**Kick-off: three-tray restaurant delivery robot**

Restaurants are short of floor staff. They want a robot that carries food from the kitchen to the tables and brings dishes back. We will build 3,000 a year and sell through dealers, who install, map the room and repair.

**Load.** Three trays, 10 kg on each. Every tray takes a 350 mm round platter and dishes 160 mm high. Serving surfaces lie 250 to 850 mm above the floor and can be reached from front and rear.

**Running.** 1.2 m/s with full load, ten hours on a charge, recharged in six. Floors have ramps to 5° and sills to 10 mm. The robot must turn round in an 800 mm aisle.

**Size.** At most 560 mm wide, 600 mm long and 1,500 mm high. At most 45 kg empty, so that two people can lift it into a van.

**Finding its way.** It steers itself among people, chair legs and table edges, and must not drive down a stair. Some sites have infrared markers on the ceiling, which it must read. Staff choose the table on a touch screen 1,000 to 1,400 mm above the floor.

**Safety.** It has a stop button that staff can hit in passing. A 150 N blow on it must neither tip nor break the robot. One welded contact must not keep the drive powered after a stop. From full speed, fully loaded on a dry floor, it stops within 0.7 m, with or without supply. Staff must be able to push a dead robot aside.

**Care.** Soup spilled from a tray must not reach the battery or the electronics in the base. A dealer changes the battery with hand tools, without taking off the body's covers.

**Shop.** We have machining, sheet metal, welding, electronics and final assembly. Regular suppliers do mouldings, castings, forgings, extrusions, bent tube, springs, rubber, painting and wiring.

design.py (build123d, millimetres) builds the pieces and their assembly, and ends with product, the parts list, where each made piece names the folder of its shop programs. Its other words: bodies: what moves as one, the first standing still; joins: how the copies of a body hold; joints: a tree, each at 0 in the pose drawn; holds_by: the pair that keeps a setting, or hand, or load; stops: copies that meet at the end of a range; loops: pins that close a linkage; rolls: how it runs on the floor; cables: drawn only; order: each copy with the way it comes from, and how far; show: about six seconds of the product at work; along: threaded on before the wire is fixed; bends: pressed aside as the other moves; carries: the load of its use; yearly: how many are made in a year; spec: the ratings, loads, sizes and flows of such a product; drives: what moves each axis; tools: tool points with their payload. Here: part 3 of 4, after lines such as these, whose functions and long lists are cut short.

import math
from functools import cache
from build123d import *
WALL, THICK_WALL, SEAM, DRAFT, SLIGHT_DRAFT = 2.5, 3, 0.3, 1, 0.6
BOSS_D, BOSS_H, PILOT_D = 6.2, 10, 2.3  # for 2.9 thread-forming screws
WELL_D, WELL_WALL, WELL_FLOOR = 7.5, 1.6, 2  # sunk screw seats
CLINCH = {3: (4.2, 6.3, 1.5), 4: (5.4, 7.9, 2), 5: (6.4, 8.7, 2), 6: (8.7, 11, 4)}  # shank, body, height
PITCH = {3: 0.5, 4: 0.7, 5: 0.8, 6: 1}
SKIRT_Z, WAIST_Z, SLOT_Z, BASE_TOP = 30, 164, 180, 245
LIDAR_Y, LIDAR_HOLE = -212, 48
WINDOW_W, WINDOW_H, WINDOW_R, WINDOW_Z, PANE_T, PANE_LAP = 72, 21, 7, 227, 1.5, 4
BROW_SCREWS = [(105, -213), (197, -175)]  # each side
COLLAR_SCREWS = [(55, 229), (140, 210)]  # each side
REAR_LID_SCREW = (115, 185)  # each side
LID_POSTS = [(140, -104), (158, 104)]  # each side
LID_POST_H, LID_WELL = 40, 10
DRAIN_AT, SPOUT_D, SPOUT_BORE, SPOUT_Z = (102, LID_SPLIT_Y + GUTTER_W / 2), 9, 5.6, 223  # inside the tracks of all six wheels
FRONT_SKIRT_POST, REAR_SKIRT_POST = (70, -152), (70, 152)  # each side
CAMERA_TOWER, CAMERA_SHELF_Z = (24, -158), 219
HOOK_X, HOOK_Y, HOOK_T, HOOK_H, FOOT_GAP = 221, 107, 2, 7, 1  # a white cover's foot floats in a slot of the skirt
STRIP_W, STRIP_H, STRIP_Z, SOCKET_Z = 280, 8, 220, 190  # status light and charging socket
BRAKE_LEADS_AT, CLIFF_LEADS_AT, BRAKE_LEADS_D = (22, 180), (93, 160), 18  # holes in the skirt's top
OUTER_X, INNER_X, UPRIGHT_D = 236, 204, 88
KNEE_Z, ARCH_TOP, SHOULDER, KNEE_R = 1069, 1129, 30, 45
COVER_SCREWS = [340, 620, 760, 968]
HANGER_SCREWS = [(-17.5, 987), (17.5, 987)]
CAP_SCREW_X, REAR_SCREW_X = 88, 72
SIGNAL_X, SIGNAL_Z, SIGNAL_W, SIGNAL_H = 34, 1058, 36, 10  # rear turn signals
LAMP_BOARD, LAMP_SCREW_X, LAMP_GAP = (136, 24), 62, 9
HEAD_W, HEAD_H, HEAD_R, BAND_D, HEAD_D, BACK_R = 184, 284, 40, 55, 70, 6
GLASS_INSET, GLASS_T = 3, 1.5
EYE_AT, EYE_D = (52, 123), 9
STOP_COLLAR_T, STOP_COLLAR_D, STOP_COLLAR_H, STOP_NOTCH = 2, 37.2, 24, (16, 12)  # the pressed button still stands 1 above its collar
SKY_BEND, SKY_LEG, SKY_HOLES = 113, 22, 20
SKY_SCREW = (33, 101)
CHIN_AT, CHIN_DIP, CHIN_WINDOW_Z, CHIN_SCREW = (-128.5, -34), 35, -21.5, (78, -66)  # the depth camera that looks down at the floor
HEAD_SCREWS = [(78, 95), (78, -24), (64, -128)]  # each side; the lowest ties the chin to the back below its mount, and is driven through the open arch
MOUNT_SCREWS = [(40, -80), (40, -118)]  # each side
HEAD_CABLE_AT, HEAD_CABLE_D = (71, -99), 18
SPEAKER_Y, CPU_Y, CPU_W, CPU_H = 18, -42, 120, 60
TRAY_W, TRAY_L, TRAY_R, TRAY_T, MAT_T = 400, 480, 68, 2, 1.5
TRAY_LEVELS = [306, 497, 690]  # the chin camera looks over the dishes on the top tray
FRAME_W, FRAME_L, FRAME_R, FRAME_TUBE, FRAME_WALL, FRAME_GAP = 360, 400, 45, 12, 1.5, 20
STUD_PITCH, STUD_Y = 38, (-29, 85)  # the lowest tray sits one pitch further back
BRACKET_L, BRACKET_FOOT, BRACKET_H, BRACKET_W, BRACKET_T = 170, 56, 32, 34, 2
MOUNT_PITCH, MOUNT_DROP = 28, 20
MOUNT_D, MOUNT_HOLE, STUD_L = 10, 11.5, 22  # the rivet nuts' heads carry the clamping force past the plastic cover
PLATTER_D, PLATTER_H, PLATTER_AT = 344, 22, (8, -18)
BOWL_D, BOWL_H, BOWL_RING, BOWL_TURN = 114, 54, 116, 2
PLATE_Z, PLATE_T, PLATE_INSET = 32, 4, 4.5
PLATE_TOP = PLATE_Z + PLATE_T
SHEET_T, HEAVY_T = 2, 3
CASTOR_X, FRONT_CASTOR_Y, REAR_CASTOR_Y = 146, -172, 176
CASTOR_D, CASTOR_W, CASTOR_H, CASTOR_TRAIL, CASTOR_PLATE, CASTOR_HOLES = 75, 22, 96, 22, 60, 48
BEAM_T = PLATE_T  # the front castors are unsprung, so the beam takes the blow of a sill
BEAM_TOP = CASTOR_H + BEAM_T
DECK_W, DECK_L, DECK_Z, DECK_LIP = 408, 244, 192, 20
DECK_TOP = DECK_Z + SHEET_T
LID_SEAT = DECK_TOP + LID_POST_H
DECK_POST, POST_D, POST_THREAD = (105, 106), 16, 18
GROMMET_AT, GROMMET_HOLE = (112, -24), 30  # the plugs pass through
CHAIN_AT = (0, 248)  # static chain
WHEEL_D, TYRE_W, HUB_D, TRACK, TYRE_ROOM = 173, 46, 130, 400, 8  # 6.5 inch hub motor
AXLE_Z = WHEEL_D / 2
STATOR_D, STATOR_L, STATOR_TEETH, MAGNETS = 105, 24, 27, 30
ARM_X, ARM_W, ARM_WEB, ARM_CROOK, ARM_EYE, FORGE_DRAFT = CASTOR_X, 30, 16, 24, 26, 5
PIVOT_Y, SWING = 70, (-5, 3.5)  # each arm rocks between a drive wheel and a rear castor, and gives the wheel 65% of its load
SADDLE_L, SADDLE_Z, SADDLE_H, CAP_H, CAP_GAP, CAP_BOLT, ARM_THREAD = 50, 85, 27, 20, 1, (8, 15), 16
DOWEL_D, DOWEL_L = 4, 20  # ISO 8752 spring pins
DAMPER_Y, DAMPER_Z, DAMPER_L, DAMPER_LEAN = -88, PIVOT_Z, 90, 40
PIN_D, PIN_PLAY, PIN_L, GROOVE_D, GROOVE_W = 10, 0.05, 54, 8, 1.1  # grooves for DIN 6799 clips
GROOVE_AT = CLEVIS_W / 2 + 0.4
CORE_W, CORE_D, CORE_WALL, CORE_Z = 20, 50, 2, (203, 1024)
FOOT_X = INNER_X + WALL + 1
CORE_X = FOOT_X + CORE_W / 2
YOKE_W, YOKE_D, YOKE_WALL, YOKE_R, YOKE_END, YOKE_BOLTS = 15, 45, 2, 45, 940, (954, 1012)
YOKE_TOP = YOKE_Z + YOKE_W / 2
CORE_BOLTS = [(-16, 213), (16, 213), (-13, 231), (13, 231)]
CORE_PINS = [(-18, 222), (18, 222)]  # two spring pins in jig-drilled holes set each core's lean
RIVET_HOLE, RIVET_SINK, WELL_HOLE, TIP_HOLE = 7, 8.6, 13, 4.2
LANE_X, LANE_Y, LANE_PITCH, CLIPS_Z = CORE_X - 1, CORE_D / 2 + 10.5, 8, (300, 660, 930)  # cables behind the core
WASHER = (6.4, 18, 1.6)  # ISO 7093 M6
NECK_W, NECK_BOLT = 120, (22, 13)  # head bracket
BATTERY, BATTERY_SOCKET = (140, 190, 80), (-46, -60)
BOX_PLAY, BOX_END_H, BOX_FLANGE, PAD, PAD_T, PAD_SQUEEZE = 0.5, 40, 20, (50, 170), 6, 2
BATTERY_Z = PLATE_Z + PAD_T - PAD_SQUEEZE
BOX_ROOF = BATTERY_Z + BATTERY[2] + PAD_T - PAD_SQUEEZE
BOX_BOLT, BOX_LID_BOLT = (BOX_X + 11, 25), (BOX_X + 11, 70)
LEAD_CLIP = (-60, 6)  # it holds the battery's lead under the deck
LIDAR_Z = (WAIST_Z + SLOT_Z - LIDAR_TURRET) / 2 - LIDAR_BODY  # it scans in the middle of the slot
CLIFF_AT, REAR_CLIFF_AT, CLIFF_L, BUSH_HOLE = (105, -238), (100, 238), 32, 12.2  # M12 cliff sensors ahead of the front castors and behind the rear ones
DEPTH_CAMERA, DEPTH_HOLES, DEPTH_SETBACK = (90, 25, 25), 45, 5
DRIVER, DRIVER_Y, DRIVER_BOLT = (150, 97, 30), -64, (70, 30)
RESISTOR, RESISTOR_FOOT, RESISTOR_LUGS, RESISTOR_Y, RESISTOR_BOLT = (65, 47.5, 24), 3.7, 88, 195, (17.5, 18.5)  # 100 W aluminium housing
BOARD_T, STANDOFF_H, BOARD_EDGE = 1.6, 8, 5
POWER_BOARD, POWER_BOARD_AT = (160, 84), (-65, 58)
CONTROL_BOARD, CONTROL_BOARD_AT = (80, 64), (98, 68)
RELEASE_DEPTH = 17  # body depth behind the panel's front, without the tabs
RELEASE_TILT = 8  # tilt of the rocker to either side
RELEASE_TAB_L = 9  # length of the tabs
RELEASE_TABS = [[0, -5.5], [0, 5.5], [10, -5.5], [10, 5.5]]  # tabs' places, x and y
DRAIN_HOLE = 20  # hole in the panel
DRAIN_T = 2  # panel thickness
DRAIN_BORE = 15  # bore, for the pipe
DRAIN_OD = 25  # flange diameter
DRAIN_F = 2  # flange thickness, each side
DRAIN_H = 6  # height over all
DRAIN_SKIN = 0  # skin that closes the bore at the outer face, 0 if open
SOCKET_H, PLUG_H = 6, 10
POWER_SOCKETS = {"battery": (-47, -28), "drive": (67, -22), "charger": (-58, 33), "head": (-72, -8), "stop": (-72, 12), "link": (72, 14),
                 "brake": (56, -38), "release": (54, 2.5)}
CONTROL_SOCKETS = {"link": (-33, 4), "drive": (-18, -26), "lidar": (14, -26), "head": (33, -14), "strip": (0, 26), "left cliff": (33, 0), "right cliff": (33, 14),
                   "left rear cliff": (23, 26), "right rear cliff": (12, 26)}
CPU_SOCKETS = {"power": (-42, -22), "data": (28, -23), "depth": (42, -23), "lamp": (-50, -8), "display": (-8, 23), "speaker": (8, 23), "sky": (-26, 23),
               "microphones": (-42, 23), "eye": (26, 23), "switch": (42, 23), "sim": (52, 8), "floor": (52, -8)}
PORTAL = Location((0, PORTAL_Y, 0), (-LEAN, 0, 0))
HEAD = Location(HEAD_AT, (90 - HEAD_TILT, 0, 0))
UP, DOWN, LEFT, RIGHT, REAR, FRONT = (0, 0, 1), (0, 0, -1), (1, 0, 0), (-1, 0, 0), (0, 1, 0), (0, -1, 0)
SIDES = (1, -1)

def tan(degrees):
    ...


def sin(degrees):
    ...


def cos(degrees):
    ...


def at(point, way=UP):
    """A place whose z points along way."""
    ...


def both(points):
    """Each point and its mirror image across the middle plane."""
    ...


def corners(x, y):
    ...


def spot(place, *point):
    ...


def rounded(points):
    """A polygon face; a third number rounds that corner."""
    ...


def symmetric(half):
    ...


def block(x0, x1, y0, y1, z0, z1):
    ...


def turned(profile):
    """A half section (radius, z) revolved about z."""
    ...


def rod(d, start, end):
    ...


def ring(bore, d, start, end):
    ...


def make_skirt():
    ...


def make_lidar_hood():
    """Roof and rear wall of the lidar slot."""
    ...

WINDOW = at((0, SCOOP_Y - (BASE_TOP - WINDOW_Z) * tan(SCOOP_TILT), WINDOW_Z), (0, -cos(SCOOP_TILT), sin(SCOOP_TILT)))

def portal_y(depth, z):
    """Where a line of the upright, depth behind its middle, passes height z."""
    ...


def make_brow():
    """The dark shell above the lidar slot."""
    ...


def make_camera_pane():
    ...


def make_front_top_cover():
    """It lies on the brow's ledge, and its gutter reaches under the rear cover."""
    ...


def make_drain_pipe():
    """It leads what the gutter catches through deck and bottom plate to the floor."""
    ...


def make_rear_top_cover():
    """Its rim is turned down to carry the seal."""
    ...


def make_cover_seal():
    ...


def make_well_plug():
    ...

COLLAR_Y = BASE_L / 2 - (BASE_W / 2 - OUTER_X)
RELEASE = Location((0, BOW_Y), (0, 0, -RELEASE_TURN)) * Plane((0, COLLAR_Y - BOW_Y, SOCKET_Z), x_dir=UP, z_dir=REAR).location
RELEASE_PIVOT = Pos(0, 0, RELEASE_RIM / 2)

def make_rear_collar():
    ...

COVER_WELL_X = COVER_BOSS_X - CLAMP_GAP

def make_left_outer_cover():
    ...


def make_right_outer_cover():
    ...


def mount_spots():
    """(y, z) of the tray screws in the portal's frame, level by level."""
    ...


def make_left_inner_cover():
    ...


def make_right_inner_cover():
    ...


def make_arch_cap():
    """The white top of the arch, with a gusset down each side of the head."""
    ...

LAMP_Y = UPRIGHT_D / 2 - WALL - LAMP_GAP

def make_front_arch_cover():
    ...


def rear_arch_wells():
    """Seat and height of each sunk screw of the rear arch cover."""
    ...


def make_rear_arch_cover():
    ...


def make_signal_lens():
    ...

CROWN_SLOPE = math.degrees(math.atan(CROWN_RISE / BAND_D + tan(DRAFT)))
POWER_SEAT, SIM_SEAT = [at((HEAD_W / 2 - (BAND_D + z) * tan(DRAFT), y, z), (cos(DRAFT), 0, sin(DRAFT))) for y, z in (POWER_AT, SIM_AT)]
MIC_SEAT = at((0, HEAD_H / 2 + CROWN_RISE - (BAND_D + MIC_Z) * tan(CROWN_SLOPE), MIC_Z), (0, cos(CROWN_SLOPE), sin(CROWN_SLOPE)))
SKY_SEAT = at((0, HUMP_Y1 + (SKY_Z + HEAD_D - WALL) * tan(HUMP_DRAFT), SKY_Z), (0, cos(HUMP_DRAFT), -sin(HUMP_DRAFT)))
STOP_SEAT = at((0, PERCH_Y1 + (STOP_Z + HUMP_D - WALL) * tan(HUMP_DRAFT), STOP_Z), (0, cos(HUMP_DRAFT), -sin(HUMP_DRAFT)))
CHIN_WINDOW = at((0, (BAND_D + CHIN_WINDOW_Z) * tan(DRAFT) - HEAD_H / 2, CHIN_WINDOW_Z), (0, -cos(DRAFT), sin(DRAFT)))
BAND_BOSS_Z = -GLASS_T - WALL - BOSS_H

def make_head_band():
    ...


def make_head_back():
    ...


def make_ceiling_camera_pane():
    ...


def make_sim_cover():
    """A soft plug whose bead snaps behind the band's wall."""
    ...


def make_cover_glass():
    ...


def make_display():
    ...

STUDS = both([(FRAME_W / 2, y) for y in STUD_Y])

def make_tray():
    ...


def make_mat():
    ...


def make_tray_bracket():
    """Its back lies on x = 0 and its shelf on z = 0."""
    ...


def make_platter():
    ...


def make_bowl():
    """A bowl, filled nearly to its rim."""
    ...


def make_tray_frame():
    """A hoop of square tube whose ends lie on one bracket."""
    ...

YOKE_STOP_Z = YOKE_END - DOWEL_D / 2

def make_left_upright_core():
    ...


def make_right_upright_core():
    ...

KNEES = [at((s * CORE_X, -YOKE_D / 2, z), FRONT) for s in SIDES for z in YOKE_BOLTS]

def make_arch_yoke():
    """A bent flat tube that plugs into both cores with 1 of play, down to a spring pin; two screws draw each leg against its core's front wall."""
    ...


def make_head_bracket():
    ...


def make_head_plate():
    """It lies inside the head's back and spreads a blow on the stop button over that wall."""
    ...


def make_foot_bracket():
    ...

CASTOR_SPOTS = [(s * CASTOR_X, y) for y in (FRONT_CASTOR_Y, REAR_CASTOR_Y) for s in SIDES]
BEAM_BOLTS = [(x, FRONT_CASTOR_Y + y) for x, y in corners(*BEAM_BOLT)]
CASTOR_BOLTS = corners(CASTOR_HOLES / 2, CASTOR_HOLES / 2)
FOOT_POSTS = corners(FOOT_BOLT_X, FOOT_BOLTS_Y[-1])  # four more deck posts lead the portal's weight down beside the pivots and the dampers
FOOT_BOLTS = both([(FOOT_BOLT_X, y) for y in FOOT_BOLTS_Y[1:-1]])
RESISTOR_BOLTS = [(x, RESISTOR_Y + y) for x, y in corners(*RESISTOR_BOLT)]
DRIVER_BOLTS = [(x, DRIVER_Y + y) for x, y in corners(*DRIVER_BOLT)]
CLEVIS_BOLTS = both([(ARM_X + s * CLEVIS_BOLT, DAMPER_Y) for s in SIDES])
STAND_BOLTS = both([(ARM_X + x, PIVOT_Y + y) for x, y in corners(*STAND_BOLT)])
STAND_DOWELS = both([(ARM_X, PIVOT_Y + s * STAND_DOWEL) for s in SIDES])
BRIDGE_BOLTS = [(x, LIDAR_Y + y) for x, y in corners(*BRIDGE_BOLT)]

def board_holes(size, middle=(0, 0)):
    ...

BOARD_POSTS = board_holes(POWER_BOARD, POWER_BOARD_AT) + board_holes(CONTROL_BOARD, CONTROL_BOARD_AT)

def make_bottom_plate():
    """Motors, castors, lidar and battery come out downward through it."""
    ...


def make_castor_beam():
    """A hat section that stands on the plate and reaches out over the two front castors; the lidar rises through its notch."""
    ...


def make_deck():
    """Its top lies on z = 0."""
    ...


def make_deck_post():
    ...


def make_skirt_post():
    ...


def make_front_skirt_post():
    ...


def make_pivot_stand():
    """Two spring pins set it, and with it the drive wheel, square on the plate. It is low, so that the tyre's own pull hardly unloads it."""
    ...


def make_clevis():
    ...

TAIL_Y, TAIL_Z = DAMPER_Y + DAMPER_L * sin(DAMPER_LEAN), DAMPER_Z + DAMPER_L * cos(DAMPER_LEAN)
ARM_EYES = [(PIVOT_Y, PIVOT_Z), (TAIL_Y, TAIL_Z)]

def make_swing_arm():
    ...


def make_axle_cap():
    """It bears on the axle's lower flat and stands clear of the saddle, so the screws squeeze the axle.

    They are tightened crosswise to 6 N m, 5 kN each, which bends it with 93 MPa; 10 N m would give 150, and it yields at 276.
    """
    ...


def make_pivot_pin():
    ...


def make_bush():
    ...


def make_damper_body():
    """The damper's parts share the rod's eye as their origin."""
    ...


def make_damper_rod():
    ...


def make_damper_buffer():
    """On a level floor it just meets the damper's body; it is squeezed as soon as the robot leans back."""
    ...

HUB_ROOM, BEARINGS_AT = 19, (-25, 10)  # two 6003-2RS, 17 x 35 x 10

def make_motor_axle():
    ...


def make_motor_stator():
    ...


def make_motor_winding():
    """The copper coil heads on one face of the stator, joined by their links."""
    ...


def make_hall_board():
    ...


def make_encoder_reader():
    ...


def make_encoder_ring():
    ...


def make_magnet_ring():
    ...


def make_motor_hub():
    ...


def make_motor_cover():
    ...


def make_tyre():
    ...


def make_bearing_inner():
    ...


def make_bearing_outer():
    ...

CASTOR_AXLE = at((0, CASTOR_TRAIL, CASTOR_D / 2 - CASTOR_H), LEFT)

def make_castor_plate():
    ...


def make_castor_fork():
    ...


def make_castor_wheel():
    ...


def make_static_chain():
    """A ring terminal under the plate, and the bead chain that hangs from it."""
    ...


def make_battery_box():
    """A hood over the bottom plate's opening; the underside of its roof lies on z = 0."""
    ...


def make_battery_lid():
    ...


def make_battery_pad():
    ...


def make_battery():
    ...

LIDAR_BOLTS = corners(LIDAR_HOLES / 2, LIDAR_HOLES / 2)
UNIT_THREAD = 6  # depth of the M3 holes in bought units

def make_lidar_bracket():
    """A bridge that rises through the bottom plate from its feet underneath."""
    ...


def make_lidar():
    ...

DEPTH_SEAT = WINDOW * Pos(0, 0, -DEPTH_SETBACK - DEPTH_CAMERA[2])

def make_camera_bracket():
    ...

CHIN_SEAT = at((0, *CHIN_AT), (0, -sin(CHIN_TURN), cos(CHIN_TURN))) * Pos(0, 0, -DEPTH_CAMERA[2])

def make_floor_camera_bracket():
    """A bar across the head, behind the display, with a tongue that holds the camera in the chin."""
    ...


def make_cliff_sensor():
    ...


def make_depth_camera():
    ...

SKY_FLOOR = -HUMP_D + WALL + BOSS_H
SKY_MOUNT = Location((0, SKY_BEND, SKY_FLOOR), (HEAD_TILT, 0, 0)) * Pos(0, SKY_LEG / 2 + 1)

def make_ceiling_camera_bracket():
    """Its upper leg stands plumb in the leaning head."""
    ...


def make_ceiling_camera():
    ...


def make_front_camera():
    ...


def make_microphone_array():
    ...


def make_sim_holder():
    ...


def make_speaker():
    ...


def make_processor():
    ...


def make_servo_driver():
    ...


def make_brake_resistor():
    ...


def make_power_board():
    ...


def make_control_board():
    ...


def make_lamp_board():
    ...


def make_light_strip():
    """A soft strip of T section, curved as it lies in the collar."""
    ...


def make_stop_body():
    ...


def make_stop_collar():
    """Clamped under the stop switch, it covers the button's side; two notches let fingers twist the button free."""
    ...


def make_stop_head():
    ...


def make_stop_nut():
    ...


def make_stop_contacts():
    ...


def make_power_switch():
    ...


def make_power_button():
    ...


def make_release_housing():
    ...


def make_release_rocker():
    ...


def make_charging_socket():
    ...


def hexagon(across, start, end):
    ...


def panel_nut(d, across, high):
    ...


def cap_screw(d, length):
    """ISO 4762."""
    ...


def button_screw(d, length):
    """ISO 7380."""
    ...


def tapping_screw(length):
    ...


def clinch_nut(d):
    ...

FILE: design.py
def lock_nut(d):
    """ISO 10511."""
    across, high, whole = {4: (7, 3.2, 5)}[d]
    with BuildPart() as nut:
        add([hexagon(across, 0, high), rod(0.9 * across, high, whole)])
        Hole(d / 2)
    return nut.part


def washer(bore, d, thickness):
    with BuildPart() as disc:
        add(ring(bore, d, 0, thickness))
    return disc.part


def make_spring_pin():
    """ISO 8752, as driven in."""
    r = DOWEL_D / 2
    with BuildPart() as pin:
        add(turned([(r - 0.8, -DOWEL_L), (r - 0.4, -DOWEL_L), (r, 0.75 - DOWEL_L), (r, -0.75), (r - 0.4, 0), (r - 0.8, 0)]))
        add(block(-0.24, 0.24, -DOWEL_D, 0, -DOWEL_L, 0), mode=Mode.SUBTRACT)
    return pin.part


def make_clinch_standoff():
    with BuildPart() as standoff:
        add(ring(3, CLINCH[3][0], 0, STANDOFF_H))
    return standoff.part


def make_clinch_stud():
    with BuildPart() as stud:
        add(turned([(0, 0), (2, 0), (2, STUD_L - 0.5), (1.55, STUD_L), (0, STUD_L)]))
    return stud.part


def rivet_nut(head):
    """M5, as set in a tube's wall; head is its half section, from the shank outward."""
    r = RIVET_HOLE / 2
    with BuildPart() as nut:
        add(turned([(2.5, -12), (r - 0.4, -12), (r, -11.6), *head, (2.6, head[-1][1]), (2.6, -6.5), (2.5, -6.5)]))
    return nut.part


def make_rivet_nut():
    return rivet_nut([(RIVET_HOLE / 2, 0), (MOUNT_D / 2, 0), (MOUNT_D / 2, FOOT_X - INNER_X)])


def make_yoke_nut():
    return rivet_nut([(RIVET_HOLE / 2, (RIVET_HOLE - RIVET_SINK) / 2), (RIVET_SINK / 2, 0)])


def make_cover_post():
    with BuildPart() as standoff:
        add([hexagon(7, 0, LID_POST_H), rod(4, -8, 0)])
        with Locations((0, 0, LID_POST_H)):
            Hole(2, 8)
    return standoff.part


def make_pin_clip():
    """DIN 6799, for an 8 mm groove."""
    with BuildPart() as clip:
        add(ring(GROOVE_D, 16, 0, 1))
        extrude(rounded([(0, -2.4), (9, -5), (9, 5), (0, 2.4)]), amount=1, mode=Mode.SUBTRACT)
    return clip.part


def make_cable_clip():
    with BuildPart() as clip:
        with BuildSketch():
            add(rounded(symmetric([(LANE_PITCH, CORE_D / 2), (LANE_PITCH, LANE_Y + 4, 1)])))
            with Locations(*both([(LANE_PITCH / 2, LANE_Y)])):
                Circle(2.5, mode=Mode.SUBTRACT)
                Rectangle(3.2, 5, align=(Align.CENTER, Align.MIN), mode=Mode.SUBTRACT)
        extrude(amount=10, both=True)
    return clip.part


def make_grommet():
    r, t, bore, rim, lip = GROMMET_HOLE / 2, SHEET_T, 12, 18.5, 2.2
    with BuildPart() as grommet:
        add(turned([(bore, -t - lip, 0.4), (rim, -t - lip, 0.8), (rim, -t), (r, -t), (r, 0), (rim, 0), (rim, lip, 0.8), (bore, lip, 0.4)]))
    return grommet.part


def make_drain_grommet():
    with BuildPart() as grommet:
        with Locations((0, 0, DRAIN_F / 2), (0, 0, -DRAIN_T - DRAIN_F / 2)):
            Cylinder(DRAIN_OD / 2, DRAIN_F)
        fillet(grommet.edges(), 0.4 * DRAIN_F)
        with Locations((0, 0, -DRAIN_T / 2)):
            Cylinder(DRAIN_HOLE / 2, DRAIN_T)  # the groove that the panel sits in
        with Locations((0, 0, DRAIN_F - DRAIN_SKIN)):
            Cylinder(DRAIN_BORE / 2, DRAIN_H - DRAIN_SKIN, align=(Align.CENTER, Align.CENTER, Align.MAX), mode=Mode.SUBTRACT)
        rims = grommet.edges().filter_by(GeomType.CIRCLE).filter_by(lambda e: abs(e.radius - DRAIN_BORE / 2) < 0.01).sort_by(Axis.Z)
        fillet(rims[:1] if DRAIN_SKIN else rims, 0.2 * DRAIN_F)
    return grommet.part


# Places of the copies; of each pair the left one comes first

WHEELS = [at((s * TRACK / 2, 0, AXLE_Z), (s, 0, 0)) for s in SIDES]
DAMPERS = [at((s * ARM_X, TAIL_Y, TAIL_Z), (0, -sin(DAMPER_LEAN), -cos(DAMPER_LEAN))) for s in SIDES]
PINS = [(s * ARM_X, y, z) for y, z in (*ARM_EYES, (DAMPER_Y, DAMPER_Z)) for s in SIDES]
CASTORS = [Pos(x, y, CASTOR_H) for x, y in CASTOR_SPOTS]
SHELVES = [z - MAT_T - TRAY_T - FRAME_TUBE for z in TRAY_LEVELS]
TRAYS = [Pos(0, portal_y(0, z - MOUNT_DROP) + k * STUD_PITCH - STUD_Y[1], z + FRAME_TUBE) for z, k in zip(SHELVES, (2, 1, 1))]
MOUNTS = [PORTAL * at((s * INNER_X, y, z), (-s, 0, 0)) for y, z in mount_spots() for s in SIDES]
BOARD_Z = DECK_Z + STANDOFF_H
CLIFFS = [at((x, y, PLATE_Z), DOWN) for x, y in both([CLIFF_AT]) + both([REAR_CLIFF_AT])]
DEPTH_SEATS = [DEPTH_SEAT, HEAD * CHIN_SEAT]
LEAD_HOLDER = Location((*LEAD_CLIP, DECK_Z + CORE_D / 2), (-90, 90, 0))
SKIRT_SEATS = [Pos(p) for p in both([(*FRONT_SKIRT_POST, WAIST_Z + WALL), (*REAR_SKIRT_POST, WAIST_Z)])]
SOCKET = at((0, COLLAR_Y + SEAM, SOCKET_Z), REAR)
STOP = HEAD * STOP_SEAT * Pos(0, 0, STOP_COLLAR_T)  # the switch stands on its collar's floor
CPU = HEAD * Pos(0, CPU_Y, -HEAD_D + WALL + BOSS_H)
LAMP = PORTAL * at((0, LAMP_Y - BOARD_T, SIGNAL_Z), REAR)
PLATTER = Pos(*PLATTER_AT, TRAY_LEVELS[-1])


def placed(piece, places):
    return [place * piece for place in places]


def level(spots, z, way=UP):
    return [at((x, y, z), way) for x, y in spots]


def raised(places, z):
    return [place * Pos(0, 0, z) for place in places]


def facing(x, y, z):
    """The same piece on the left and, turned half round, on the right."""
    return [Location((s * x, y, z), (0, 0, 90 - 90 * s)) for s in SIDES]


if __name__ == "__main__":
    shell_screw = tapping_screw(9.5)
    assembly = Compound(children=[
        Pos(0, 0, PLATE_Z) * make_bottom_plate(),  # Bottom plate-1
        Pos(0, FRONT_CASTOR_Y, PLATE_TOP) * make_castor_beam(),  # Castor beam-1
        *placed(clinch_nut(6), level(BEAM_BOLTS, PLATE_TOP + BEAM_T)),  # Beam nut
        *placed(button_screw(6, 12), level(BEAM_BOLTS, PLATE_Z, DOWN)),  # Beam screw
        *placed(make_castor_plate(), CASTORS),  # Castor plate
        *placed(make_castor_fork(), CASTORS),  # Castor fork
        *placed(make_castor_wheel(), [c * CASTOR_AXLE for c in CASTORS]),  # Castor wheel
        *placed(clinch_nut(6), [c * p for c in CASTORS[:2] for p in level(CASTOR_BOLTS, BEAM_T)]),  # Castor nut
        *placed(button_screw(6, 16), [c * p for c in CASTORS for p in level(CASTOR_BOLTS, -2, DOWN)]),  # Castor screw
        Pos(*CHAIN_AT, PLATE_Z) * make_static_chain(),  # Static chain-1
        Pos(*CHAIN_AT, PLATE_TOP) * clinch_nut(4),  # Earthing nut-1
        at((*CHAIN_AT, PLATE_Z - 1), DOWN) * button_screw(4, 8),  # Earthing screw-1
        *placed(make_cliff_sensor(), CLIFFS),  # Cliff sensor
        *placed(panel_nut(12, 17, 4), raised(CLIFFS, -PLATE_T)),  # Cliff sensor nut
        *placed(make_deck_post(), level(corners(*DECK_POST) + FOOT_POSTS, PLATE_TOP)),  # Deck post
        *placed(button_screw(6, 16), level(corners(*DECK_POST) + FOOT_POSTS, PLATE_Z, DOWN) + level(corners(*DECK_POST), DECK_TOP) + level(FOOT_POSTS, DECK_TOP + HEAVY_T)),  # Deck post screw
        *placed(make_skirt_post(), level(both([REAR_SKIRT_POST]), PLATE_TOP)),  # Skirt post
        *placed(make_front_skirt_post(), level(both([FRONT_SKIRT_POST]), BEAM_TOP)),  # Front skirt post
        *placed(button_screw(6, 16), level(both([FRONT_SKIRT_POST]), CASTOR_H, DOWN) + level(both([REAR_SKIRT_POST]), PLATE_Z, DOWN)),  # Skirt post screw
        Pos(0, 0, DECK_TOP) * make_deck(),  # Deck-1
        *placed(make_grommet(), level(both([GROMMET_AT]), DECK_TOP) + level([BATTERY_SOCKET], BOX_ROOF + SHEET_T)),  # Grommet
        Pos(*DRAIN_AT, DECK_TOP) * make_drain_grommet(),  # Pipe grommet-1
        Pos(DRAIN_AT) * make_drain_pipe(),  # Drain pipe-1

        *placed(make_pivot_stand(), facing(ARM_X, PIVOT_Y, PLATE_TOP)),  # Pivot stand
        *placed(make_spring_pin(), level(STAND_DOWELS, PLATE_Z, DOWN) + [PORTAL * at((s * FOOT_X, 0, YOKE_STOP_Z), (-s, 0, 0)) for s in SIDES]),  # Spring pin
        *placed(button_screw(6, 16), level(STAND_BOLTS, PLATE_Z, DOWN)),  # Stand screw
        *placed(make_clevis(), facing(ARM_X, DAMPER_Y, PLATE_TOP)),  # Clevis
        *placed(button_screw(6, 12), level(CLEVIS_BOLTS, PLATE_Z, DOWN)),  # Clevis screw
        *placed(make_swing_arm(), [Pos(s * ARM_X, 0) for s in SIDES]),  # Swing arm
        *placed(make_bush(), [at((s * ARM_X + e * ARM_W / 2, y, z), (e, 0, 0)) for s in SIDES for e in SIDES for y, z in ARM_EYES]),  # Bush
        *placed(make_pivot_pin(), [at(p, LEFT) for p in PINS]),  # Pivot pin
        *placed(make_pin_clip(), [at(p, way) * Pos(0, 0, GROOVE_AT + 0.05) for p in PINS for way in (LEFT, RIGHT)]),  # Pin clip
        *placed(make_axle_cap(), level(both([(ARM_X, 0)]), SADDLE_Z - CAP_GAP, DOWN)),  # Axle cap
        *placed(cap_screw(6, 35), [at((s * ARM_X + x, y, SADDLE_Z - CAP_GAP - CAP_H), DOWN) for s in SIDES for x, y in corners(*CAP_BOLT)]),  # Axle screw
        *placed(make_damper_body(), DAMPERS),  # Damper body
        *placed(make_damper_rod(), DAMPERS),  # Damper rod
        *placed(make_damper_buffer(), DAMPERS),  # Damper buffer
        *placed(make_motor_axle(), WHEELS),  # Motor axle
        *placed(make_motor_stator(), WHEELS),  # Motor stator
        *placed(make_motor_winding(), [w * at((0, 0, e * STATOR_L / 2), (0, 0, e)) for w in WHEELS for e in SIDES]),  # Motor winding
        *placed(make_hall_board(), [w * at((0, 0, -STATOR_L / 2 - 4), DOWN) for w in WHEELS]),  # Hall board
        *placed(make_encoder_reader(), WHEELS),  # Encoder reader
        *placed(make_encoder_ring(), WHEELS),  # Encoder ring
        *placed(make_bearing_inner(), [w * Pos(0, 0, z) for w in WHEELS for z in BEARINGS_AT]),  # Motor bearing inner
        *placed(make_bearing_outer(), [w * Pos(0, 0, z) for w in WHEELS for z in BEARINGS_AT]),  # Motor bearing outer
        *placed(make_magnet_ring(), WHEELS),  # Motor rotor
        *placed(make_motor_hub(), WHEELS),  # Motor hub
        *placed(make_motor_cover(), WHEELS),  # Motor cover
        *placed(make_tyre(), WHEELS),  # Tyre

        Pos(0, 0, BOX_ROOF) * make_battery_box(),  # Battery box-1
        Pos(0, 0, PLATE_Z - SHEET_T) * make_battery_lid(),  # Battery lid-1
        *placed(make_battery_pad(), [Pos(0, 0, BOX_ROOF - PAD_T), Pos(0, 0, PLATE_Z)]),  # Battery pad
        Pos(0, 0, BATTERY_Z) * make_battery(),  # Battery-1

        *placed(clinch_nut(4), level(corners(*BOX_BOLT) + corners(*BOX_LID_BOLT), PLATE_TOP + SHEET_T)),  # Box nut
        *placed(button_screw(4, 8), level(corners(*BOX_BOLT), PLATE_Z, DOWN)),  # Box screw
        *placed(button_screw(4, 10), level(corners(*BOX_LID_BOLT), PLATE_Z - SHEET_T, DOWN)),  # Battery lid screw
        Pos(0, DRIVER_Y, DECK_TOP) * make_servo_driver(),  # Servo driver-1
        *placed(clinch_nut(4), level(DRIVER_BOLTS + both(LID_POSTS), DECK_Z, DOWN)),  # Deck nut
        *placed(button_screw(4, 8), level(DRIVER_BOLTS, DECK_TOP + 3)),  # Driver screw
        Pos(*POWER_BOARD_AT, BOARD_Z) * make_power_board(),  # Power board-1
        Pos(*CONTROL_BOARD_AT, BOARD_Z) * make_control_board(),  # Control board-1
        *placed(make_clinch_standoff(), level(BOARD_POSTS, DECK_Z)),  # Board standoff
        *placed(button_screw(3, 6), level(BOARD_POSTS, BOARD_Z + BOARD_T)),  # Board screw
        Pos(0, RESISTOR_Y, PLATE_TOP) * make_brake_resistor(),  # Brake resistor-1
        *placed(clinch_nut(4), level(RESISTOR_BOLTS, PLATE_Z, DOWN)),  # Resistor nut
        *placed(button_screw(4, 10), level(RESISTOR_BOLTS, PLATE_TOP + RESISTOR_FOOT)),  # Resistor screw
        Pos(0, LIDAR_Y) * make_lidar_bracket(),  # Lidar bracket-1
        *placed(clinch_nut(4), level(BRIDGE_BOLTS, PLATE_TOP)),  # Lidar bracket nut
        *placed(button_screw(4, 10), level(BRIDGE_BOLTS, PLATE_Z - SHEET_T, DOWN)),  # Lidar bracket screw
        Pos(0, LIDAR_Y, LIDAR_Z) * make_lidar(),  # Lidar-1
        *placed(button_screw(3, 6), [at((x, LIDAR_Y + y, LIDAR_Z - SHEET_T), DOWN) for x, y in LIDAR_BOLTS]),  # Lidar screw

        Location() * make_skirt(),  # Skirt-1
        Location() * make_lidar_hood(),  # Lidar hood-1
        *placed(washer(*WASHER), SKIRT_SEATS),  # Skirt washer
        *placed(button_screw(6, 20), raised(SKIRT_SEATS, WASHER[2])),  # Skirt screw
        Location() * make_camera_bracket(),  # Camera bracket-1
        *placed(shell_screw, level(both([CAMERA_TOWER]), CAMERA_SHELF_Z + SHEET_T)),  # Camera bracket screw
        *placed(make_depth_camera(), DEPTH_SEATS),  # Depth camera
        *placed(button_screw(3, 6), [seat * at((s * DEPTH_HOLES / 2, 0, -SHEET_T), DOWN) for seat in DEPTH_SEATS for s in SIDES]),  # Depth camera screw
        Location() * make_brow(),  # Brow-1
        *placed(make_camera_pane(), [WINDOW * Pos(0, -2, -THICK_WALL - PANE_T), HEAD * CHIN_WINDOW * Pos(0, 0, -WALL - PANE_T)]),  # Camera pane
        *placed(shell_screw, level(both(BROW_SCREWS), SLOT_Z + WALL + BOSS_H + WELL_FLOOR)),  # Brow screw
        Location() * make_rear_collar(),  # Rear collar-1
        *placed(shell_screw, level(both(COLLAR_SCREWS), WAIST_Z + WELL_FLOOR)),  # Collar screw
        Location() * make_light_strip(),  # Light strip-1
        SOCKET * make_charging_socket(),  # Charging socket-1
        SOCKET * Pos(0, 0, -3.5) * panel_nut(12, 14, 4.3),  # Charging socket nut-1
        RELEASE * make_release_housing(),  # Release switch-1
        RELEASE * RELEASE_PIVOT * Rot(0, 2 * RELEASE_TILT, 0) * RELEASE_PIVOT.inverse() * make_release_rocker(),  # Release rocker-1
        Location() * make_front_top_cover(),  # Front top cover-1
        Location() * make_rear_top_cover(),  # Rear top cover-1
        Pos(0, 0, BASE_TOP) * make_cover_seal(),  # Cover seal-1
        *placed(make_cover_post(), level(both(LID_POSTS), DECK_TOP)),  # Cover post
        *placed(button_screw(4, 8), level(both(LID_POSTS), LID_SEAT + WELL_FLOOR)),  # Top cover screw
        *placed(shell_screw, level(both([REAR_LID_SCREW]), WAIST_Z + WELL_FLOOR)),  # Rear cover screw
        *placed(make_well_plug(), level(both(LID_POSTS[:1]) + both([LID_POSTS[1], REAR_LID_SCREW]), BASE_TOP)),  # Well plug

        *placed(make_foot_bracket(), facing(FOOT_X, 0, DECK_TOP)),  # Foot bracket
        *placed(clinch_nut(6), level(FOOT_BOLTS, DECK_Z, DOWN)),  # Foot nut
        *placed(button_screw(6, 10), level(FOOT_BOLTS, DECK_TOP + HEAVY_T)),  # Foot screw
        PORTAL * Pos(CORE_X, 0) * make_left_upright_core(),  # Left upright core-1
        PORTAL * Pos(-CORE_X, 0) * make_right_upright_core(),  # Right upright core-1
        *placed(clinch_nut(6), [at((s * (FOOT_X - HEAVY_T), y, z), (-s, 0, 0)) for s in SIDES for y, z in CORE_BOLTS]),  # Core nut
        *placed(cap_screw(6, 12), [at((s * (FOOT_X + CORE_WALL), y, z), (s, 0, 0)) for s in SIDES for y, z in CORE_BOLTS]),  # Core screw
        *placed(make_spring_pin(), [at((s * (FOOT_X - 2 * HEAVY_T), y, z), (-s, 0, 0)) for s in SIDES for y, z in CORE_PINS]),  # Spring pin
        *placed(make_rivet_nut(), raised(MOUNTS, INNER_X - FOOT_X)),  # Rivet nut
        PORTAL * make_arch_yoke(),  # Arch yoke-1
        *placed(make_cable_clip(), [PORTAL * Pos(s * LANE_X, 0, z) for s in SIDES for z in CLIPS_Z] + [LEAD_HOLDER]),  # Cable clip
        *placed(button_screw(5, 16), [PORTAL * p for p in raised(KNEES, (CORE_D - YOKE_D) / 2)]),  # Yoke screw
        *placed(make_yoke_nut(), [PORTAL * p for p in KNEES]),  # Yoke nut
        PORTAL * make_head_bracket(),  # Head bracket-1
        *placed(clinch_nut(5), [PORTAL * p for p in level(corners(*NECK_BOLT), YOKE_TOP + HEAVY_T)] + [HEAD * p for p in level(both(MOUNT_SCREWS), -HEAD_D - HEAVY_T, DOWN)]),  # Head bracket nut
        *placed(button_screw(5, 8), [PORTAL * p for p in level(corners(*NECK_BOLT), YOKE_TOP - YOKE_WALL, DOWN)]),  # Head bracket screw
        PORTAL * make_left_outer_cover(),  # Left outer cover-1
        PORTAL * make_right_outer_cover(),  # Right outer cover-1
        PORTAL * make_left_inner_cover(),  # Left inner cover-1
        PORTAL * make_right_inner_cover(),  # Right inner cover-1
        *placed(shell_screw, [PORTAL * at((s * (COVER_WELL_X - WELL_FLOOR), 0, z), (-s, 0, 0)) for s in SIDES for z in COVER_SCREWS]),  # Upright cover screw
        *placed(shell_screw, [PORTAL * at((s * INNER_X, y, z), (-s, 0, 0)) for s in SIDES for y, z in HANGER_SCREWS]),  # Hanger screw
        PORTAL * make_arch_cap(),  # Arch cap-1
        *placed(tapping_screw(22), [PORTAL * p for p in level(both([(CAP_SCREW_X, 0)]), YOKE_TOP - YOKE_W, DOWN)]),  # Arch cap screw
        PORTAL * make_front_arch_cover(),  # Front arch cover-1
        PORTAL * make_rear_arch_cover(),  # Rear arch cover-1
        *placed(shell_screw, [PORTAL * seat * Pos(0, 0, WELL_FLOOR) for seat, _ in rear_arch_wells()]),  # Arch cover screw
        *placed(make_signal_lens(), [PORTAL * at((s * SIGNAL_X, UPRIGHT_D / 2 - WALL, SIGNAL_Z), FRONT) for s in SIDES]),  # Signal lens
        LAMP * make_lamp_board(),  # Lamp board-1
        *placed(shell_screw, [LAMP * at((s * LAMP_SCREW_X, 0, 0), DOWN) for s in SIDES]),  # Lamp board screw

        HEAD * make_head_back(),  # Head back-1
        HEAD * Pos(0, 0, WALL - HEAD_D) * make_head_plate(),  # Head plate-1
        *placed(button_screw(5, 12), [HEAD * p for p in level(both(MOUNT_SCREWS), WALL + HEAVY_T - HEAD_D)]),  # Head mount screw
        HEAD * make_head_band(),  # Head band-1
        *placed(shell_screw, [HEAD * p for p in level(both(HEAD_SCREWS), BAND_BOSS_Z - WELL_FLOOR, DOWN)]),  # Head screw
        HEAD * make_cover_glass(),  # Cover glass-1
        HEAD * make_display(),  # Display-1
        HEAD * Pos(*EYE_AT, -GLASS_T - WALL) * make_front_camera(),  # Front camera-1
        HEAD * make_floor_camera_bracket(),  # Floor camera bracket-1
        *placed(shell_screw, [HEAD * p for p in level(both([CHIN_SCREW]), BAND_BOSS_Z - SHEET_T, DOWN)]),  # Floor bracket screw
        HEAD * MIC_SEAT * Pos(0, 0, -WALL * cos(CROWN_SLOPE)) * make_microphone_array(),  # Microphone array-1
        HEAD * POWER_SEAT * make_power_switch(),  # Power switch-1
        HEAD * POWER_SEAT * make_power_button(),  # Power button-1
        HEAD * POWER_SEAT * Pos(0, 0, -WALL) * panel_nut(16, 18, 3),  # Power switch nut-1
        HEAD * SIM_SEAT * make_sim_cover(),  # SIM cover-1
        HEAD * SIM_SEAT * Pos(0, 0, -WALL) * make_sim_holder(),  # SIM holder-1
        CPU * make_processor(),  # Processor module-1
        *placed(shell_screw, [CPU * p for p in level(board_holes((CPU_W, CPU_H)), BOARD_T)]),  # Processor screw
        HEAD * at((0, SPEAKER_Y, WALL - HEAD_D), DOWN) * make_speaker(),  # Speaker-1
        HEAD * STOP_SEAT * make_stop_collar(),  # Stop collar-1
        STOP * make_stop_body(),  # Stop switch-1
        STOP * make_stop_head(),  # Stop button-1
        HEAD * STOP_SEAT * make_stop_nut(),  # Stop switch nut-1
        STOP * make_stop_contacts(),  # Stop contacts-1
        HEAD * make_ceiling_camera_bracket(),  # Ceiling camera bracket-1
        *placed(shell_screw, [HEAD * p for p in level(both([SKY_SCREW]), SKY_FLOOR + SHEET_T)]),  # Ceiling bracket screw
        HEAD * SKY_MOUNT * Pos(0, 0, SHEET_T) * make_ceiling_camera(),  # Ceiling camera-1
        *placed(button_screw(3, 6), [HEAD * SKY_MOUNT * at((s * SKY_HOLES / 2, 0, 0), DOWN) for s in SIDES]),  # Ceiling camera screw
        HEAD * SKY_SEAT * Pos(0, 0, -WALL - PANE_T) * make_ceiling_camera_pane(),  # Ceiling camera pane-1

        *placed(make_tray_bracket(), [p for z in SHELVES for p in facing(INNER_X, portal_y(0, z - MOUNT_DROP), z)]),  # Tray bracket
        *placed(button_screw(5, 20), raised(MOUNTS[:12], BRACKET_T) + MOUNTS[12:]),  # Tray screw
        *placed(make_tray_frame(), raised(TRAYS, -FRAME_TUBE / 2)),  # Tray frame
        *placed(make_tray(), TRAYS),  # Tray
        *placed(make_clinch_stud(), [t * p for t in TRAYS for p in level(STUDS, TRAY_T, DOWN)]),  # Tray stud
        *placed(lock_nut(4), [t * p for t in TRAYS for p in level(STUDS, -FRAME_TUBE - BRACKET_T, DOWN)]),  # Tray nut
        *placed(make_mat(), raised(TRAYS, TRAY_T)),  # Mat
        PLATTER * make_platter(),  # Platter-1
        *placed(make_bowl(), [PLATTER * Rot(0, 0, BOWL_TURN + 60 * k) * Pos(BOWL_RING, 0, 3) for k in range(6)]),  # Bowl
    ])


def copies(piece, first, last=None):
    """Copies 1 to first, or first to last."""
    return [f"{piece}-{k}" for k in (range(first, last + 1) if last else range(1, first + 1))]


def aim(place, *way):
    return tuple(spot(place, *way) - place.position)


def made(name, material, finish, **more):
    return {name: {"folder": name.lower().replace(" ", "_"), "material": material, "finish": finish, **more}}


def unit(name, sold_as, material, finish, grams, **more):
    return {name: {"bought": sold_as, "material": material, "finish": finish, "grams": grams, **more}}


def standard(size, *names):
    return {name: {"bought": size} for name in names}


def thread(d, start, end, spots=((0, 0),), male=False, pitch=None):
    return [{"male": male, "d": d, "pitch": pitch or PITCH[d], "from": [x, y, start], "to": [x, y, end]} for x, y in spots]


def put(names, way=None, travel=40, **more):
    return {"put": [names] if isinstance(names, str) else names, **({"from": way, "travel": travel} if way else {}), **more}


def group(name, steps, way, travel):
    return [{"group": name, "steps": steps}, put("@" + name, way, travel)]


def cable(d, *points, start="frame", finish="black rubber"):
    """Each point is a place, or a place and the way that the cable runs there."""
    places = [Vector(p[0] if len(tuple(p)) == 2 else p) for p in points]
    ways = [Vector(p[1]) if len(tuple(p)) == 2 else (places[k + 1] - places[k]).normalized() + (places[k] - places[k - 1]).normalized() for k, p in enumerate(points)]
    return {"d": d, "finish": finish, "through": [["frame" if k else start, tuple(p), tuple(w.normalized())] for k, (p, w) in enumerate(zip(places, ways))]}


def on(place, point, way):
    return spot(place, *point), aim(place, *way)


def socket_at(board, socket):
    middle, sockets = (POWER_BOARD_AT, POWER_SOCKETS) if board == "power" else (CONTROL_BOARD_AT, CONTROL_SOCKETS)
    return Vector(*middle, BOARD_Z + BOARD_T) + Vector(sockets[socket])


def plug(board, socket, leaving=True):
    """A lead's way out of, or into, an upright socket on one of the deck's boards."""
    return [(socket_at(board, socket) + Vector(0, 0, z), UP if leaving else DOWN) for z in ((0, PLUG_H) if leaving else (PLUG_H, 0))]


def lying_plug(socket, mouth, leaving=True):
    """The same for the heavy plugs, which lie flat at the power board's edges."""
    return [(socket_at("power", socket) + Vector(0, 0, 4) + Vector(mouth) * reach, Vector(mouth) * (1 if leaving else -1)) for reach in ((0, 32) if leaving else (32, 0))]


def release_tab(tab, way):
    """A lead's way onto, or off, a tab of the brake release."""
    ends = [on(RELEASE, (*RELEASE_TABS[tab], -RELEASE_DEPTH - RELEASE_TAB_L - reach), way) for reach in (PLUG_H, 0)]
    return ends if way == UP else ends[::-1]


def to_resistor(side):
    """A lead's way down through the skirt to one end of the brake resistor."""
    lug = Vector(side * RESISTOR_LUGS / 2, RESISTOR_Y, PLATE_TOP + RESISTOR[2] / 2)
    return [((BRAKE_LEADS_AT[0] + 4 * side, BRAKE_LEADS_AT[1], WAIST_Z), DOWN), (lug + Vector(0, 0, 20), DOWN), (lug, DOWN)]


def over_board(socket, pin):
    """A single wire's way out of an upright socket and rearward over the power board."""
    start = socket_at("power", socket) + Vector(pin, 0)
    return [(start, UP), (start + Vector(0, 0, 14), UP), (start + Vector(0, 16, 28), REAR)]


def through_deck(side, out, back):
    """A lead's way up through one of the deck's grommets, off its middle."""
    return [((side * (GROMMET_AT[0] + out), GROMMET_AT[1] + back, z), UP) for z in (DECK_Z - 3, DECK_TOP + 3)]


def processor_plug(socket, pin=0):
    return on(CPU * Pos(pin, 0), (*CPU_SOCKETS[socket], BOARD_T + SOCKET_H), DOWN)


def riser(side, lane):
    """From the deck up behind a core, along the shoulder and into the head; two lanes lie side by side."""
    x, y, step, inward = side * (LANE_X + LANE_PITCH * (lane - 0.5)), LANE_Y, LANE_PITCH * lane, (-side, 0, 0)
    hole = (side * HEAD_CABLE_AT[0], HEAD_CABLE_AT[1] - 4 + step)
    return [((side * 194, 39, 229 - step), (side, 0, 0)), on(PORTAL, (x, y, 256), UP), on(PORTAL, (x, y, 1032), UP),
            on(PORTAL, (side * (188 + 5 * lane), y, 1072 + step), (-side * cos(SHOULDER), 0, sin(SHOULDER))), on(PORTAL, (side * 135, y, 1084 + step), inward),
            spot(PORTAL, side * 92, 22, 1076 + step), on(HEAD, (*hole, -HEAD_D - 15), UP), on(HEAD, (*hole, -HEAD_D + 18), UP)]


HANDS = ("left", "right")
CORES = [f"{hand.title()} upright core-1" for hand in HANDS]
CASTOR_NAMES = [f"{row} {hand} castor" for row in ("front", "rear") for hand in HANDS]
MOTOR = "brushless hub servo motor 6.5 inch, 24 V 350 W, 6 N m rated, 18 N m peak, Hall sensors, 4096 encoder, thermistor"
CASTOR = "swivel castor, top plate 60 x 60, 75 x 22 polyurethane, 50 kg"
DAMPER = "oil damper, 90 between eyes, stroke 18, 0.5 N s/mm, with a microcellular polyurethane buffer of 10 N/mm"
CLIFF_SENSOR = "infrared cliff sensor with M12 bush, 20 to 80 mm, 5 V 0.1 W"
SCREEN = "touch display 10.1 inch 1200 x 1920 with bonded cover glass, 3 W"
STOP_SWITCH = "mushroom emergency stop switch for a 16 mm hole, twist to release, two NC contacts, 24 V 3 A"
POWER_SWITCH = "flat metal power key for a 16 mm hole, momentary switch, 24 V 3 A"
RELEASE_SWITCH = "rectangular rocker switch 32 x 25, cut-out 30.2 x 22.2, 2-pole, 16 A"
CHARGER = "charging jack 5.5 x 2.5 with M12 bush, 30 V 5 A"
DARK, GREY, WHITE, POWDER = "#3a3e3b plastic", "#3d4446 plastic", "white plastic", "black paint"
ALONG, AHEAD, ASTERN = aim(PORTAL, *UP), aim(PORTAL, *FRONT), aim(PORTAL, *REAR)
FACE, NAPE = aim(HEAD, *UP), aim(HEAD, *DOWN)
WHEEL_SPEED = 160 * 6  # degrees a second at the rated 160 rpm; 132 rpm gives 1.2 m/s


def motor_fixed(n):
    return [f"{p}-{n}" for p in ("Motor axle", "Motor stator", "Hall board", "Encoder reader")] + copies("Motor winding", 2 * n - 1, 2 * n) + copies("Motor bearing inner", 2 * n - 1, 2 * n)


def motor_turning(n):
    return [f"{p}-{n}" for p in ("Motor hub", "Motor rotor", "Motor cover", "Encoder ring", "Tyre")] + copies("Motor bearing outer", 2 * n - 1, 2 * n)


def pinned(n, way, clips_from):
    return [put(f"Pivot pin-{n}", way, PIN_L), put(copies("Pin clip", 2 * n - 1, 2 * n), clips_from, 14)]


def castor_steps(n):
    return [put([f"Castor {p}-{n}" for p in ("plate", "fork", "wheel")], DOWN, 60), put(copies("Castor screw", 4 * n - 3, 4 * n), DOWN)]


def rocker_steps(n, s):
    """Arm, stand, damper, motor and rear castor are built up on the bench, and set on the plate as one."""
    out, along = (s, 0, 0), aim(DAMPERS[0], *UP)
    return [*group(f"rocker {n}", [
        put(f"Swing arm-{n}"), put(copies("Bush", 4 * n - 3, 4 * n - 2), LEFT), put(copies("Bush", 4 * n - 1, 4 * n), RIGHT), put(f"Pivot stand-{n}", DOWN), *pinned(n, out, FRONT),
        put([f"Damper {p}-{n}" for p in ("rod", "body", "buffer")], along), *pinned(n + 2, out, FRONT), put(f"Clevis-{n}", DOWN), *pinned(n + 4, out, FRONT),
        put(motor_fixed(n) + motor_turning(n), DOWN, 100), put(f"Axle cap-{n}", DOWN), put(copies("Axle screw", 4 * n - 3, 4 * n), DOWN), *castor_steps(n + 2)], UP, 200),
        put(copies("Spring pin", 2 * n - 1, 2 * n), DOWN), put(copies("Stand screw", 4 * n - 3, 4 * n) + copies("Clevis screw", 2 * n - 1, 2 * n), DOWN)]


def upright_steps(n, s, hand):
    inside = (-s, 0, 0)
    return group(f"upright {n}", [
        put(f"{hand} upright core-1"), put(copies("Cable clip", 3 * n - 2, 3 * n), ASTERN), put([*copies("Rivet nut", 16)[n - 1::2], f"Spring pin-{n + 4}"], inside),
        *group(f"foot {n}", [put(f"Foot bracket-{n}"), put(copies("Core nut", 4 * n - 3, 4 * n), inside)], inside, 40),
        put(copies("Spring pin", 2 * n + 5, 2 * n + 6), inside), put(copies("Core screw", 4 * n - 3, 4 * n), (s, 0, 0))], aim(PORTAL, *DOWN), 100)


def cover_steps(n, s, hand):
    """The white cover is hooked into the skirt and swung up against the core."""
    tilt = 5
    swing = {"at": (s * (OUTER_X - THICK_WALL), HOOK_Y, WAIST_Z - THICK_WALL / 2), "axis": REAR, "angle": tilt * s}
    return [put(f"{hand} outer cover-1", turn=swing, path=[aim(PORTAL, s * HOOK_H * tan(tilt), 0, HOOK_H), (s * 140, 0, 0)]),
            put(f"{hand} inner cover-1", path=[(-s * 30, 0, 0), (0, -400, 40)]),
            put(copies("Hanger screw", 2 * n - 1, 2 * n), (-s, 0, 0)), put(copies("Upright cover screw", 4 * n - 3, 4 * n) + copies("Tray screw", 13, 16)[n - 1::2], (-s, 0, 0))]


def tray_steps(n):
    """A tray is bolted to its brackets on the bench, slid in between the uprights and held by four level screws."""
    fours = (4 * n - 3, 4 * n)
    return [*group(f"tray {n}", [put(f"Tray-{n}"), put(copies("Tray stud", *fours), UP), put(f"Tray frame-{n}", DOWN), put(copies("Tray bracket", 2 * n - 1, 2 * n), DOWN),
                                 put(copies("Tray nut", *fours), DOWN)], FRONT, 400),
            *[put(copies("Tray screw", *fours)[k::2], (-s, 0, 0)) for k, s in enumerate(SIDES)], put(f"Mat-{n}", UP)]


product = {
    "name": "Three-tray restaurant delivery robot",
    "yearly": 3000,
    "pieces": {
        **made("Bottom plate", "mild steel S235", POWDER), **made("Castor beam", "mild steel S235", POWDER), **made("Deck", "galvanised steel DX51D", "zinc steel"),
        **made("Deck post", "aluminium 6061-T6", "aluminium"), **made("Skirt post", "aluminium 6061-T6", "aluminium"), **made("Front skirt post", "aluminium 6061-T6", "aluminium"),
        **made("Clevis", "aluminium 6061-T6", "aluminium"), **made("Swing arm", "aluminium 6061-T6", "aluminium"), **made("Axle cap", "aluminium 6061-T6", "aluminium"),
        **made("Pivot stand", "aluminium 6061-T6", "aluminium"), **made("Pivot pin", "stainless steel 303", "stainless steel"),
        **made("Battery box", "galvanised steel DX51D", "zinc steel"), **made("Battery lid", "galvanised steel DX51D", "zinc steel"), **made("Battery pad", "foam", "black foam"),
        **made("Power board", "FR4", "green"), **made("Control board", "FR4", "green"), **made("Lamp board", "FR4", "green"),
        **made("Lidar bracket", "galvanised steel DX51D", "zinc steel"), **made("Camera bracket", "galvanised steel DX51D", "zinc steel"),
        **made("Ceiling camera bracket", "galvanised steel DX51D", "zinc steel"), **made("Floor camera bracket", "galvanised steel DX51D", "zinc steel"),
        **made("Skirt", "ABS", DARK), **made("Lidar hood", "ABS", "black plastic"), **made("Brow", "ABS", DARK), **made("Rear collar", "PC-ABS", WHITE),
        **made("Front top cover", "ABS", "#1d2122 plastic"), **made("Rear top cover", "ABS", "#1d2122 plastic"), **made("Drain pipe", "PVC", "grey plastic"),
        **made("Camera pane", "acrylic", "#0c1014 clear"), **made("Ceiling camera pane", "acrylic", "#0c1014 plastic"), **made("Signal lens", "acrylic", "#e8921c plastic"),
        **made("Foot bracket", "mild steel S235", "zinc steel"), **made("Left upright core", "aluminium 6063-T6", "aluminium"), **made("Right upright core", "aluminium 6063-T6", "aluminium"),
        **made("Arch yoke", "aluminium 6063-T6", "aluminium"), **made("Head bracket", "mild steel S235", "zinc steel"), **made("Head plate", "aluminium 5052-H32", "aluminium"),
        **made("Left outer cover", "PC-ABS", WHITE), **made("Right outer cover", "PC-ABS", WHITE), **made("Arch cap", "PC-ABS", WHITE),
        **made("Left inner cover", "ABS", GREY), **made("Right inner cover", "ABS", GREY), **made("Front arch cover", "ABS", GREY), **made("Rear arch cover", "ABS", GREY),
        **made("Head back", "PC-ABS", WHITE), **made("Head band", "PC-ABS", "#85878a paint"), **made("SIM cover", "TPE", "#55585a plastic"),
        **made("Stop collar", "PC-ABS", "yellow plastic"),
        **made("Tray bracket", "mild steel S235", POWDER), **made("Tray frame", "aluminium 6061-T6", POWDER), **made("Tray", "aluminium 5052-H32", POWDER),
        **made("Mat", "silicone", "#4f78cf plastic"),

        **unit("Motor axle", MOTOR, "steel", "steel", 150), **unit("Motor stator", MOTOR, "electrical steel", "steel", 780), **unit("Motor winding", MOTOR, "copper", "copper", 80),
        **unit("Hall board", MOTOR, "FR4", "green", 4), **unit("Encoder reader", MOTOR, "FR4", "black plastic", 4), **unit("Encoder ring", MOTOR, "ferrite", "black plastic", 18),
        **unit("Motor bearing inner", MOTOR, "steel", "steel", 12), **unit("Motor bearing outer", MOTOR, "steel", "steel", 27), **unit("Motor rotor", MOTOR, "steel", "nickel", 400),
        **unit("Motor hub", MOTOR, "aluminium", "aluminium", 380), **unit("Motor cover", MOTOR, "aluminium", "aluminium", 120), **unit("Tyre", MOTOR, "rubber", "black rubber", 540),
        **unit("Castor plate", CASTOR, "zinc steel", "zinc steel", 86), **unit("Castor fork", CASTOR, "zinc steel", "zinc steel", 112),
        **unit("Castor wheel", CASTOR, "polyurethane", "#6b5f58 plastic", 78),
        **unit("Damper body", DAMPER, "aluminium", POWDER, 45), **unit("Damper rod", DAMPER, "steel", "steel", 90), **unit("Damper buffer", DAMPER, "foam", "#d8c48a plastic", 2),
        **unit("Battery", "lithium-ion battery pack 7S8P 25.9 V 25.6 Ah, 30 A, with its own 40 A fuse, protection board and thermistor", "lithium cells in ABS", "#2857a4 plastic", 3300),
        **unit("Servo driver", "two-channel hub servo driver 24 V, 2 x 15 A, 30 A peak, CAN", "aluminium", POWDER, 430),
        **unit("Brake resistor", "wirewound resistor in an aluminium housing, 0.33 ohm 100 W", "aluminium", "#c9a23c paint", 115),
        **unit("Release switch", RELEASE_SWITCH, "pa66", "black plastic", 11.6), **unit("Release rocker", RELEASE_SWITCH, "pa66", "black plastic", 3.9),
        **unit("Lidar", "scanning lidar 5 V 2 W, 20 m", "PC", "black plastic", 170, threads=thread(3, 0, UNIT_THREAD, LIDAR_BOLTS)),
        **unit("Depth camera", "colour and depth camera, USB 5 V 2 W", "aluminium", "#22282a paint", 75, threads=thread(3, 0, UNIT_THREAD, both([(DEPTH_HOLES / 2, 0)]))),
        **unit("Ceiling camera", "infrared marker camera, 120 degrees, USB 5 V 1 W", "aluminium", POWDER, 20, threads=thread(3, 0, UNIT_THREAD, both([(SKY_HOLES / 2, 0)]))),
        **unit("Front camera", "camera module, USB 5 V 0.5 W", "PC", "#1c2430 plastic", 4),
        **unit("Microphone array", "six-microphone ring array with gasket, USB 5 V 0.3 W", "FR4", "green", 8),
        **unit("Processor module", "eight-core processor module with 4G, Wi-Fi and heat sink, 12 V 6 W", "FR4", "green", 95),
        **unit("Speaker", "voice loudspeaker 50 mm, 8 ohm 2 W", "zinc steel", "black plastic", 37),
        **unit("Cover glass", SCREEN, "glass", "#08090e plastic", 70), **unit("Display", SCREEN, "liquid-crystal module in a PC frame", "#2438dc plastic", 260),
        **unit("Light strip", "RGB LED strip in a PVC diffuser, 5 V 1.5 W", "PVC", "#9cc4ff plastic", 24),
        **unit("Stop switch", STOP_SWITCH, "pa6", "black plastic", 5, threads=thread(16, -9.5, -0.5, male=True, pitch=1)), **unit("Stop button", STOP_SWITCH, "pa6", "red plastic", 6),
        **unit("Stop switch nut", STOP_SWITCH, "pa6", "grey plastic", 1.5, threads=thread(16, -WALL - 4, -WALL, pitch=1)), **unit("Stop contacts", STOP_SWITCH, "pa6", "grey plastic", 5),
        **unit("Power switch", POWER_SWITCH, "stainless steel", "#4a4a48 paint", 12, threads=thread(16, -15, 0, male=True, pitch=1)),
        **unit("Power button", POWER_SWITCH, "stainless steel", "#4a4a48 paint", 2),
        **unit("Power switch nut", POWER_SWITCH, "brass", "nickel", 2, threads=thread(16, -3, 0, pitch=1)),
        **unit("Charging socket", CHARGER, "pa6", "black plastic", 2.6, threads=thread(12, -14, 0, male=True, pitch=1)),
        **unit("Charging socket nut", CHARGER, "brass", "nickel", 2.1, threads=thread(12, -4.3, 0, pitch=1)),
        **unit("Cliff sensor", CLIFF_SENSOR, "PC", "black plastic", 5, threads=thread(12, 1 - CLIFF_L, 0, male=True, pitch=1)),
        **unit("Cliff sensor nut", CLIFF_SENSOR, "pa6", "black plastic", 0.7, threads=thread(12, -4, 0, pitch=1)),
        **unit("Static chain", "anti-static bead chain with M4 ring terminal", "brass", "nickel", 3),
        **unit("Bush", "flanged plain bush 10 x 12 x 10, flange 18, plastic", "filled pa6 with solid lubricant", "dark grey plastic", 0.71),
        **unit("Grommet", "rubber grommet for a 30 mm hole, 30 x 24, 2 mm panel", "rubber", "black rubber", 4.2, flexible=True),
        **unit("Pipe grommet", "rubber grommet for a 20 mm hole, 20 x 15, 2 mm panel", "rubber", "black rubber", 2, flexible=True),
        **unit("Cover seal", "self-adhesive closed-cell EPDM foam tape 5 x 3", "foam", "black foam", 3),
        **unit("Well plug", "blanking plug for a 10 mm hole, EPDM rubber", "rubber EPDM", "#1d2122 plastic", 0.6),
        **unit("Rivet nut", "blind rivet nut M5, spacer head 10 x 3.5, sheet 0.5-3, steel", "zinc steel", "blackened steel", 3.2, threads=thread(5, -6.5, -12)),
        **unit("Yoke nut", "blind rivet nut M5, countersunk head, sheet 1.5-3, steel", "zinc steel", "zinc steel", 1.7, threads=thread(5, -6.5, -12)),
        **unit("Spring pin", "slotted spring pin ISO 8752 4 x 20, heavy duty, 11.24 kN", "spring steel", "oiled spring steel", 1.2),
        **unit("Cover post", "brass pillar M4 x 40, male and female ends", "brass", "brass", 14.4,
               threads=thread(4, 0, -8, male=True) + thread(4, LID_POST_H, LID_POST_H - 8)),
        **unit("Skirt washer", "large washer ISO 7093 M6", "zinc steel", "zinc steel", 2.8),
        **unit("Cable clip", "self-adhesive nylon holder for two cables to 5 mm", "pa6", "black plastic", 4),
        **unit("SIM holder", "self-adhesive micro-SIM card holder with six-core flat cable", "PC", "black plastic", 7),
        **unit("Platter", "round serving platter 344", "PP", "#141414 plastic", 290, prop=True),
        **unit("Bowl", "porcelain rice bowl 114, filled", "porcelain", WHITE, 330, prop=True),

        **standard("CLINCH M6", "Beam nut", "Castor nut", "Foot nut", "Core nut"), **standard("CLINCH M5", "Head bracket nut"),
        **standard("CLINCH M4", "Earthing nut", "Box nut", "Deck nut", "Lidar bracket nut", "Resistor nut"),
        **standard("STANDOFF M3x8", "Board standoff"), **standard("STUD M4x22", "Tray stud"), **standard("DIN6799 8", "Pin clip"),
        **standard("ISO10511 M4", "Tray nut"), **standard("ISO4762 M6x35", "Axle screw"), **standard("ISO4762 M6x12", "Core screw"),
        **standard("ISO7380 M6x10", "Foot screw"), **standard("ISO7380 M6x12", "Beam screw", "Clevis screw"),
        **standard("ISO7380 M6x16", "Deck post screw", "Skirt post screw", "Castor screw", "Stand screw"), **standard("ISO7380 M6x20", "Skirt screw"),
